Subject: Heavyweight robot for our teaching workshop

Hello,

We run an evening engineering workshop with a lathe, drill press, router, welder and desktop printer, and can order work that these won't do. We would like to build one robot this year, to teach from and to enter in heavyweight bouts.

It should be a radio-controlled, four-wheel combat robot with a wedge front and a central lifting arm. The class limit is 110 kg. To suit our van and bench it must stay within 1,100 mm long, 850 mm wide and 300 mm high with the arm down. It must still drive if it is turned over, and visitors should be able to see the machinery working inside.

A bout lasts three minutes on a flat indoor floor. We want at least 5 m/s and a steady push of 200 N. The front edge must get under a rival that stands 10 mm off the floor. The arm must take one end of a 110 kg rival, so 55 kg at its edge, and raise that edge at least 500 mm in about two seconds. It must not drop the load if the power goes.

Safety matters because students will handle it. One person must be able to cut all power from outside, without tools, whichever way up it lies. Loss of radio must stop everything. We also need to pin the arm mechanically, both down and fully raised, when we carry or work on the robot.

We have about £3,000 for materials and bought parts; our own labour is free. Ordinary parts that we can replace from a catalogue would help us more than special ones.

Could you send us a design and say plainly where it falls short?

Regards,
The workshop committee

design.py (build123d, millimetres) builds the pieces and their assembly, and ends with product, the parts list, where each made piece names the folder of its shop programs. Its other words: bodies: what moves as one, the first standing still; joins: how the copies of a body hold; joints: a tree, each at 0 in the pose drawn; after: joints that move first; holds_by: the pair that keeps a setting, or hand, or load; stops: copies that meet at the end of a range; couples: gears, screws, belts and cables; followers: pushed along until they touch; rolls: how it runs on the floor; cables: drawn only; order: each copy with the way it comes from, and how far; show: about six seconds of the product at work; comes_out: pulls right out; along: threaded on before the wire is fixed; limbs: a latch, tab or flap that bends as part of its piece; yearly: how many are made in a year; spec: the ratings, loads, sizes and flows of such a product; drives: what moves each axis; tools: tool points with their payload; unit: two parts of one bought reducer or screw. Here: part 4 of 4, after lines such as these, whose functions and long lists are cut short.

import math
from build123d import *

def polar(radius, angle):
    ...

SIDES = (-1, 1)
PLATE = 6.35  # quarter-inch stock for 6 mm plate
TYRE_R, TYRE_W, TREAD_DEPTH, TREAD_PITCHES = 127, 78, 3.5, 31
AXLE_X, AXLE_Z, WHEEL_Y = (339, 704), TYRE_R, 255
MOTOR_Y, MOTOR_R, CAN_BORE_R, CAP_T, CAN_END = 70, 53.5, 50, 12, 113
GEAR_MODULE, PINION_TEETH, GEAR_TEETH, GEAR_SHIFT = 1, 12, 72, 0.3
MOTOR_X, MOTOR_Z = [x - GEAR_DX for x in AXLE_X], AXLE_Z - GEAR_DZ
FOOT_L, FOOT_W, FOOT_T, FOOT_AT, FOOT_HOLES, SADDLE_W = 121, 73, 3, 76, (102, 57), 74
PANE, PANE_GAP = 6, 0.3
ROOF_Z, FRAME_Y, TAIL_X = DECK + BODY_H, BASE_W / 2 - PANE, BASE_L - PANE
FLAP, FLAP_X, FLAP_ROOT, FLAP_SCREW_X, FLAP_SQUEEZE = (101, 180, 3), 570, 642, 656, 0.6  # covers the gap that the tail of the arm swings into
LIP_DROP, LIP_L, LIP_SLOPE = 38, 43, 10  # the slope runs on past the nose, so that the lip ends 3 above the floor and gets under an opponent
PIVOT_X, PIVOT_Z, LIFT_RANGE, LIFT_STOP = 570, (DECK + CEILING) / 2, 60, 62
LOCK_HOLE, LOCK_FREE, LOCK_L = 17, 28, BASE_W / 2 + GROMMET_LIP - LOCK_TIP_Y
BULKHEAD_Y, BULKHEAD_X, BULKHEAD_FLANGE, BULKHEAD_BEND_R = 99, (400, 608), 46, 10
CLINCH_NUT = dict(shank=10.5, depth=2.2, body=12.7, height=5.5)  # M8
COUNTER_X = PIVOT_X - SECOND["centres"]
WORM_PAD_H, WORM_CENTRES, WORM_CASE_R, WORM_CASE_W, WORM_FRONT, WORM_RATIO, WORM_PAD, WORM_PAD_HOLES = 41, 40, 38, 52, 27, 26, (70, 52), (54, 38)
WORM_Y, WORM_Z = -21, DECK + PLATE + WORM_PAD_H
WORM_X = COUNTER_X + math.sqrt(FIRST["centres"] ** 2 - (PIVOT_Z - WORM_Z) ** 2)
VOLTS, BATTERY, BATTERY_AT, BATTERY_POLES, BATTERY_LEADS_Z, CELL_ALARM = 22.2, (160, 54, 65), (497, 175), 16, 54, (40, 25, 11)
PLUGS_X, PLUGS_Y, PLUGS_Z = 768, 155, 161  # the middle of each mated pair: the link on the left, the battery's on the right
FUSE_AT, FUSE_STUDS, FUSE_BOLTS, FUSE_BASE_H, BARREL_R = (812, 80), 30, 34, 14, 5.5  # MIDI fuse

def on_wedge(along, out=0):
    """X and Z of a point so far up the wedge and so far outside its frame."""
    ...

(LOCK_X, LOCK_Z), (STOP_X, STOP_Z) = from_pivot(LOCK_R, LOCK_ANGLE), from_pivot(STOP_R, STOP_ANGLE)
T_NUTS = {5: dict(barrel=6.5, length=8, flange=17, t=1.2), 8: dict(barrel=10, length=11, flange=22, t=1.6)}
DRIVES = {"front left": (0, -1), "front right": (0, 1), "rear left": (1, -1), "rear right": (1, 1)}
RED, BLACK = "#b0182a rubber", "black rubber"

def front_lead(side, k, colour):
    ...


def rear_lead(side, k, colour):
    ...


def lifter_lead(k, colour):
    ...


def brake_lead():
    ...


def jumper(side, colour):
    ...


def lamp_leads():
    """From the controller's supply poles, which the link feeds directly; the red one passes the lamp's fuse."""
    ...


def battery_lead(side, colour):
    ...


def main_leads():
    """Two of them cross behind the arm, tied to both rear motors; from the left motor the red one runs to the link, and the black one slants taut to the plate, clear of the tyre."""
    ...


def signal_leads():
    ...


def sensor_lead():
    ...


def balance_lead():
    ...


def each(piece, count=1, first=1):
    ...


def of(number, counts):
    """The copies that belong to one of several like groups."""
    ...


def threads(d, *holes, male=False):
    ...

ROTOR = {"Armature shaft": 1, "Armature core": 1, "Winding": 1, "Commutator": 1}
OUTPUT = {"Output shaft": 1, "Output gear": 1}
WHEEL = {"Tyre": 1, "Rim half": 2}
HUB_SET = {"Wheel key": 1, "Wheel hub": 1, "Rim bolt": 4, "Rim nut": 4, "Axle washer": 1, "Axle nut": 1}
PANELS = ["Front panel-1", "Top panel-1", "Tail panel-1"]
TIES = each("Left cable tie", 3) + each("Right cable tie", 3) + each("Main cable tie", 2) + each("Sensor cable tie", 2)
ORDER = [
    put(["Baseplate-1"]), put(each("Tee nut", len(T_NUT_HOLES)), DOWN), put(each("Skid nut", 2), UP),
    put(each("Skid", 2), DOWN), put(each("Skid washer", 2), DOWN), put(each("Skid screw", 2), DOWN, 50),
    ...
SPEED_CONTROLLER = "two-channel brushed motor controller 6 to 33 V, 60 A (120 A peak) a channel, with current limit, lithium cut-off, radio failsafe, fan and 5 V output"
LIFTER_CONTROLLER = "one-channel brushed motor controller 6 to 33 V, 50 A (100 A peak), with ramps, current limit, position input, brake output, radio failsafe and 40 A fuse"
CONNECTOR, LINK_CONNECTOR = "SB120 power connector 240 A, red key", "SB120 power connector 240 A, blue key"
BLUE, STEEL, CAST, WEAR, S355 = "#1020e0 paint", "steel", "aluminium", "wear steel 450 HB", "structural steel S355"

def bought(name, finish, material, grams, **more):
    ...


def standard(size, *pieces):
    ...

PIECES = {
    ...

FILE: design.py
    "Lock knob": bought("mushroom knob 32 with M8 x 12 stud", "#c0281e plastic", "bakelite", 20, threads=threads(8, ((0, 0, 0), (0, 0, -12)), male=True)),
    "Grommet": bought("snap-in rubber grommet with wiper lip, bore 14, for a hole of 22 in 6 mm sheet", "black rubber", "rubber EPDM", 4),
    "Cell alarm": bought("low-voltage alarm for 2 to 8 lithium cells, on the balance plug", "#3a3c44 plastic", "ABS", 9),
    "Battery": bought("lithium-polymer battery pack 6S 22.2 V 10 Ah 35C", "#303236 plastic", "lithium-polymer cells", 1200),
    "Battery strap": bought("hook-and-loop strap 20 mm", "red fabric", "fabric", 6, flexible=True),
    "Power socket": bought(CONNECTOR, "#c0281e plastic", "PC", 85),
    "Battery plug": bought(CONNECTOR, "#c0281e plastic", "PC", 85),
    "Link socket": bought(LINK_CONNECTOR, "#2050b0 plastic", "PC", 85),
    "Removable link": bought(LINK_CONNECTOR, "#2050b0 plastic", "PC", 130),
    "Fuse holder": bought("MIDI fuse holder 58 V 200 A", "black plastic", "PA6-GF30", 25, threads=threads(5, *[((s * FUSE_STUDS / 2, 0, FUSE_BASE_H), (s * FUSE_STUDS / 2, 0, FUSE_BASE_H - 11)) for s in SIDES])),
    "Fuse": bought("MIDI fuse 32 V 175 A", "#d8d8d0 plastic", "copper", 4),
    "Ring lug": bought("crimp ring lug 16 mm2 M5", "copper", "copper", 7),
    "Controller heat sink": bought(SPEED_CONTROLLER, CAST, CAST, 150),
    "Controller board": bought(SPEED_CONTROLLER, "green plastic", "FR4", 35),
    "Controller terminals": bought(SPEED_CONTROLLER, "#26282c plastic", "PA6-GF30", 75),
    "Rubber mount": bought("rubber mount 12 x 10 with a steel sleeve for M5", "black rubber", "rubber", 2),
    "Lifter controller": bought(LIFTER_CONTROLLER, "#26282c paint", CAST, 220),
    "Lamp fuse": bought("in-line holder with fuse 32 V 1 A", "black plastic", "PA6", 4),
    "Receiver": bought("2.4 GHz six-channel radio receiver 5 V with failsafe and aerial", "#3a3c44 plastic", "ABS", 12),
    "Power lamp": bought("LED panel lamp 10 mm 24 V 20 mA", "#20c040 plastic", "PC", 3),
    **{piece: bought("cable tie 100 x 4.8 on adhesive mount", "white plastic", "PA6", 2) for piece in ("Left cable tie", "Right cable tie", "Sensor cable tie")},
    "Main cable tie": bought("cable tie 150 x 4.8 on adhesive mount", "white plastic", "PA6", 2),
    "Motor cable tie": bought("heat-stabilised cable tie 430 x 4.8", "black plastic", "PA6", 3, flexible=True),
    **{piece: bought("washer ISO 7093 M6", "zinc steel", STEEL, 3) for piece in ("Foot washer", "Pane washer", "Flap washer")},
    "Lug washer": bought("washer ISO 7093 M8", "zinc steel", STEEL, 6),
    **{
        piece: bought(f"pronged tee nut M{d} x {T_NUTS[d]['length']}", "zinc steel", STEEL, grams, threads=threads(d, ((0, 0, -T_NUTS[d]["t"]), (0, 0, T_NUTS[d]["length"]))))
        for piece, d, grams in (("Tee nut", 5, 3), ("Skid nut", 8, 7))
    },
    "Clinch nut": bought("knurled self-clinching nut M8", "zinc steel", STEEL, 4, threads=threads(8, ((0, 0, CLINCH_NUT["height"]), (0, 0, -CLINCH_NUT["depth"])))),
    **standard("ISO4017 M6x40", "Foot bolt", "Tensioner screw"),
    **standard("ISO4017 M8x25", "Rim bolt", "Lug bolt"),
    **standard("ISO4017 M8x30", "Block bolt"),
    **standard("ISO4017 M8x90", "Jack screw"),
    **standard("ISO4017 M10x45", "Stop bolt"),
    **standard("ISO4032 M6", "Tensioner nut"),
    **standard("ISO4032 M8", "Jam nut"),
    **standard("ISO4035 M8", "Magnet nut"),
    **standard("ISO7040 M6", "Foot nut"),
    **standard("ISO7040 M8", "Rim nut", "Block nut"),
    **standard("ISO7040 M10", "Stop nut"),
    **standard("ISO7040 M12", "Axle nut"),
    **standard("ISO7089 M6", "Nut washer"),
    **standard("ISO7089 M8", "Slot washer", "Block washer", "Skid washer"),
    **standard("ISO7089 M10", "Stop washer"),
    **standard("ISO7089 M12", "Axle washer"),
    **standard("ISO7380 M5x12", "Tray screw", "Guide screw"),
    **standard("ISO7380 M5x16", "Deck screw"),
    **standard("ISO7380 M5x25", "Controller screw"),
    **standard("ISO7380 M6x14", "Pane screw"),
    **standard("ISO7380 M6x16", "Flap screw"),
    **standard("ISO7380 M6x20", "Tensioner bolt"),
    **standard("ISO7380 M8x30", "Slot bolt"),
    **standard("ISO7380 M10x20", "Cheek screw", "Plate wheel screw"),
    **standard("ISO10642 M6x14", "Panel screw"),
    **standard("ISO10642 M6x16", "Worm case screw"),
    **standard("ISO10642 M8x20", "Roof screw"),
    **standard("ISO10642 M8x35", "Deck bolt"),
    **standard("ISO4762 M5x12", "Fuse screw"),
    **standard("ISO4762 M5x25", "Socket screw"),
    **standard("ISO4762 M8x25", "Skid screw"),
    **standard("ISO4026 M5x8", "Motor sprocket screw"),
    **standard("ISO4026 M6x6", "Ring screw"),
    **standard("ISO4026 M6x10", "Counter pinion screw"),
    **standard("ISO4026 M6x20", "Limiter screw"),
    **standard("TAPPING 2.9x13", "Sensor screw"),
    **standard("TAPPING 2.9x9.5", "Carrier screw"),
}

LIP_MIDDLE = [round(fold - back + up, 1) for fold, back, up in zip(on_wedge(-LIP_DROP), polar(LIP_L / 2, LIP_SLOPE), polar(PLATE, LIP_SLOPE + 90))]

product = {
    "name": "Four-wheel combat robot",
    "yearly": 1,
    "pieces": PIECES,
    "bodies": {
        "chassis": ["Baseplate-1"],
        **{f"{name} wheel": of(n, OUTPUT | WHEEL | HUB_SET) for n, name in enumerate(DRIVES)},
        **{f"{name} rotor": of(n, ROTOR) for n, name in enumerate(DRIVES)},
        "arm": [
            *each("Arm cheek", 2), *each("Arm tie", 6), *PANELS, *each("Panel screw", 12), *each("Arm hub", 2), *each("Cheek screw", 8), *each("Plate wheel", 2),
            *each("Plate wheel screw", 8), "Pivot shaft-1", *each("Pivot key", 2), *each("Pivot ring", 2), *each("Ring screw", 2), "Sensor magnet-1", "Magnet nut-1",
        ],
        "countershaft": [
            "Countershaft-1", *each("Counter key", 2), "Limiter key-1", "Counter wheel-1", "Torque limiter-1", "Limiter screw-1", *each("Counter pinion", 2),
            *each("Counter pinion screw", 2), *each("Counter ring", 2), *each("Ring screw", 2, 3),
        ],
        "worm wheel": ["Worm wheel-1", "Motor key-1", "Motor sprocket-1", "Motor sprocket screw-1"],
        "lifter rotor": ["Lifter armature-1"],
        "locking bar": ["Locking bar-1", "Lock knob-1"],
        "link": ["Removable link-1"],
    },
    "joins": [
        # MIG welds, with preheat on the cheeks: fillets on the inside, and plugs over the tabs that are dressed flush
        *[[side, other, "weld"] for side in each("Side frame", 2) for other in ("Roof frame-1", "Wedge frame-1", "Rear frame-1")],
        ["Roof frame-1", "Rear frame-1", "weld"],
        ["Roof frame-1", "Wedge frame-1", "weld"],
        *[[lug, frame, "weld"] for lug, frame in zip(each("Floor lug", 8), ["Side frame-1"] * 3 + ["Side frame-2"] * 3 + ["Rear frame-1"] * 2)],
        *[[tie, cheek, "weld"] for tie in each("Arm tie", 6) for cheek in each("Arm cheek", 2)],
        *[[nut, f"Bulkhead-{n + 1}", "press"] for n in (0, 1) for nut in of(n, {"Clinch nut": 6})],
        # Self-adhesive pads and mounts
        *[[pad, "Battery tray-1", "glue"] for pad in each("Side pad", 6)],
        *[[pad, "Tray liner-1", "glue"] for pad in each("Floor pad", 3)],
        ["Cover pad-1", "Battery cover-1", "glue"],
        ["Lid shield-1", "Lid-2", "glue"],  # acrylic foam tape
        *[[tie, "Baseplate-1", "glue"] for tie in TIES],
        ["Tray liner-1", "Battery tray-1", "glue"],  # double-sided tape
        *[[unit, "Carrier-1", "glue"] for unit in ("Receiver-1", "Lamp fuse-1")],  # foam tape
        ["Cell alarm-1", "Battery cover-1", "glue"],  # a self-adhesive hook-and-loop pad
        ["Power lamp-1", "Carrier-1", "glue"],
        *[[strap, "Battery tray-1", "tie"] for strap in each("Battery strap", 2)],  # each closes on itself with hook and loop
        *[[tie, can, "tie"] for tie, can in zip(each("Motor cable tie", 2), each("Motor can", 2, 3))],
    ],
    "joints": [
        *[{"name": name, "type": "hinge", "on": "chassis", "moves": f"{name} wheel", "at": [AXLE_X[k], s * WHEEL_Y, AXLE_Z], "axis": [0, -1, 0]} for name, (k, s) in DRIVES.items()],
        *[{"name": f"{name} rotor", "type": "hinge", "on": "chassis", "moves": f"{name} rotor", "at": [MOTOR_X[k], s * (MOTOR_Y + FOOT_AT), MOTOR_Z], "axis": [0, -1, 0]} for name, (k, s) in DRIVES.items()],
        # The arm rests on the nose rail. The controller ramps it to a halt at 60 degrees; at 62 the cheeks' hooks meet the stop bushes, 4 mm short of the rear motors.
        # The locking bar pins it down or fully raised, frees it after 28, and is taken right out for a fight.
        {"name": "lift", "type": "hinge", "on": "chassis", "moves": "arm", "at": [PIVOT_X, 0, PIVOT_Z], "axis": [0, 1, 0], "range": [0, LIFT_STOP], "after": {"lock": LOCK_FREE}},
        {"name": "countershaft", "type": "hinge", "on": "chassis", "moves": "countershaft", "at": [COUNTER_X, 0, PIVOT_Z], "axis": [0, 1, 0]},
        {"name": "worm wheel", "type": "hinge", "on": "chassis", "moves": "worm wheel", "at": [WORM_X, WORM_Y, WORM_Z], "axis": [0, 1, 0]},
        {"name": "lifter rotor", "type": "hinge", "on": "chassis", "moves": "lifter rotor", "at": [WORM_X, WORM_Y, WORM_Z + WORM_CENTRES], "axis": [1, 0, 0]},
        {"name": "lock", "type": "slide", "on": "chassis", "moves": "locking bar", "at": [LOCK_X, -BULKHEAD_Y, LOCK_Z], "axis": [0, -1, 0], "range": [0, 300], "comes_out": True, "holds_by": ["Grommet-1", "Locking bar-1"]},
        # The leaf springs of its two contacts hold the link in; its loop ends 12 inside the rear pane's face
        {"name": "link", "type": "slide", "on": "chassis", "moves": "link", "at": [PLUGS_X, -PLUGS_Y, PLUGS_Z], "axis": [1, 0, 0], "range": [0, 150], "comes_out": True},
    ],
    "stops": [{"joint": "lift", "at": LIFT_STOP, "between": [f"Arm cheek-{n}", f"Stop bush-{n}"]} for n in (1, 2)],
    "couples": [
        *[{"follows": f"{name} rotor", "drive": name, "ratio": -GEAR_TEETH / PINION_TEETH, "between": [f"Armature shaft-{n + 1}", f"Output gear-{n + 1}"]} for n, name in enumerate(DRIVES)],
        *[{"follows": "countershaft", "drive": "lift", "between": [f"Counter pinion-{n}", f"Plate wheel-{n}"], "belt": f"Second chain-{n}"} for n in (1, 2)],
        {"follows": "worm wheel", "drive": "countershaft", "between": ["Motor sprocket-1", "Counter wheel-1"], "belt": "First chain-1"},
        {"follows": "lifter rotor", "drive": "worm wheel", "ratio": WORM_RATIO, "between": ["Lifter armature-1", "Worm wheel-1"], "unit": True},
    ],
    "limbs": [{"name": "flap", "of": "Flap-1", "box": [[FLAP_X - 1, -FLAP[1], -1], [FLAP_ROOT, FLAP[1], FLAP[2] + 1]], "at": [FLAP_ROOT, 0, ROOF_Z + PANE + FLAP[2] / 2], "axis": [0, 1, 0], "range": [0, 55]}],
    "followers": [{"joint": "flap", "between": ["flap", "Tail panel-1"], "toward": -1}],
    # Speeds are those at 22.2 V. A wheel's peak is what 60 A gives, and the arm's is where the limiter slips.
    "drives": [
        *[{"joint": name, "by": [f"Motor can-{n + 1}", f"Armature core-{n + 1}"], "rated": 8.2, "peak": 19, "speed": 2775, "brake": False} for n, name in enumerate(DRIVES)],
        {"joint": "lift", "by": ["Lifter motor-1", "Lifter armature-1"], "rated": 410, "peak": 480, "speed": 55, "brake": True},
    ],
    # One end of a 110 kg opponent. From 37 kg on the lip the nose settles 2 mm onto its skids, which carry 24 kg at the full load.
    "tools": [{"on": "Front panel-1", "at": [LIP_MIDDLE[0], 0, LIP_MIDDLE[1]], "payload_kg": 55}],
    "rolls": {"along": [-1, 0, 0], "wheels": [[name, f"Tyre-{n + 1}"] for n, name in enumerate(DRIVES)]},
    # 22.2 V rail: the 10 Ah pack (350 A) > its plug (240 A) > 175 A fuse > removable link (240 A) > controller, in 16 mm2 silicone cable. Pulling the link stops everything.
    #   It carries 130 A with all five motors at their rating and 160 A with both channels at theirs. A stalled push takes only 80 A from the pack, as the
    #   controller chops it to a third; the peak of 280 A lasts a second in a sprint, and the fuse bears it for over ten.
    #   Left and right channels, 60 A each and 120 A peak: front and rear motor of that side in parallel, 25 A rated each, in 4 mm2.
    #   Lifter controller, from the drive controller's supply poles through its own 40 A fuse > lifter motor, in 4 mm2: 30 A rated, 35 A while the limiter slips,
    #   and limited to 40 A in starts and stops. Its brake output, 0.5 A, frees the lifter's brake through a two-core lead.
    #   Power lamp, 20 mA, from the same supply poles through a 1 A fuse of its own: it is lit whenever the link is in.
    # 5 V rail: the drive controller's regulator, 1 A > receiver, in the four-core lead that returns the throttle and steering pulses; it also runs the fan.
    # 5 V in the lifter controller, which takes the lift pulse and ground from the receiver: 12 mA > angle sensor, in a screened three-core lead.
    #   It ends the lift at 0 and 60 degrees, and cuts the motor when the sensor shows that the arm has stalled for half a second.
    # The pack has no protection board: the fuse guards it against a short, the cell alarm on its balance lead sounds at 3.3 V in any cell,
    #   and the controller stops at 3 V a cell.
    # The wheels have no encoders or brakes: their controller shorts them, at rest and when the radio is lost.
    # The lifter's brake closes at rest, when the radio is lost and when the link is pulled; its 2.2 N m hold 660 at the arm.
    "cables": [
        battery_lead(1, RED), battery_lead(-1, BLACK), *main_leads(),
        *[route(s, k, (RED, BLACK)[k if s < 0 else 1 - k]) for route in (front_lead, rear_lead) for s in SIDES for k in (0, 1)],
        jumper(1, RED), jumper(-1, BLACK), lifter_lead(0, BLACK), lifter_lead(1, RED), brake_lead(), *lamp_leads(), *signal_leads(), sensor_lead(), balance_lead(),
    ],
    "order": ORDER,
    "show": [
        {"move": {"lock": LOCK_FREE}, "seconds": 0.4},
        {"move": {"roll": 500}, "seconds": 1.3},
        {"move": {"lift": LIFT_RANGE}, "seconds": 1.3},
        {"move": {"roll": 800}, "seconds": 1},
        {"move": {"lift": 0}, "seconds": 1.2},
        {"move": {"roll": 0}, "seconds": 1.5},
    ],
    "spec": {
        "size": [None, None, 2 * TYRE_R],
        "grams": 91000,
        "volts": VOLTS,
    },
}
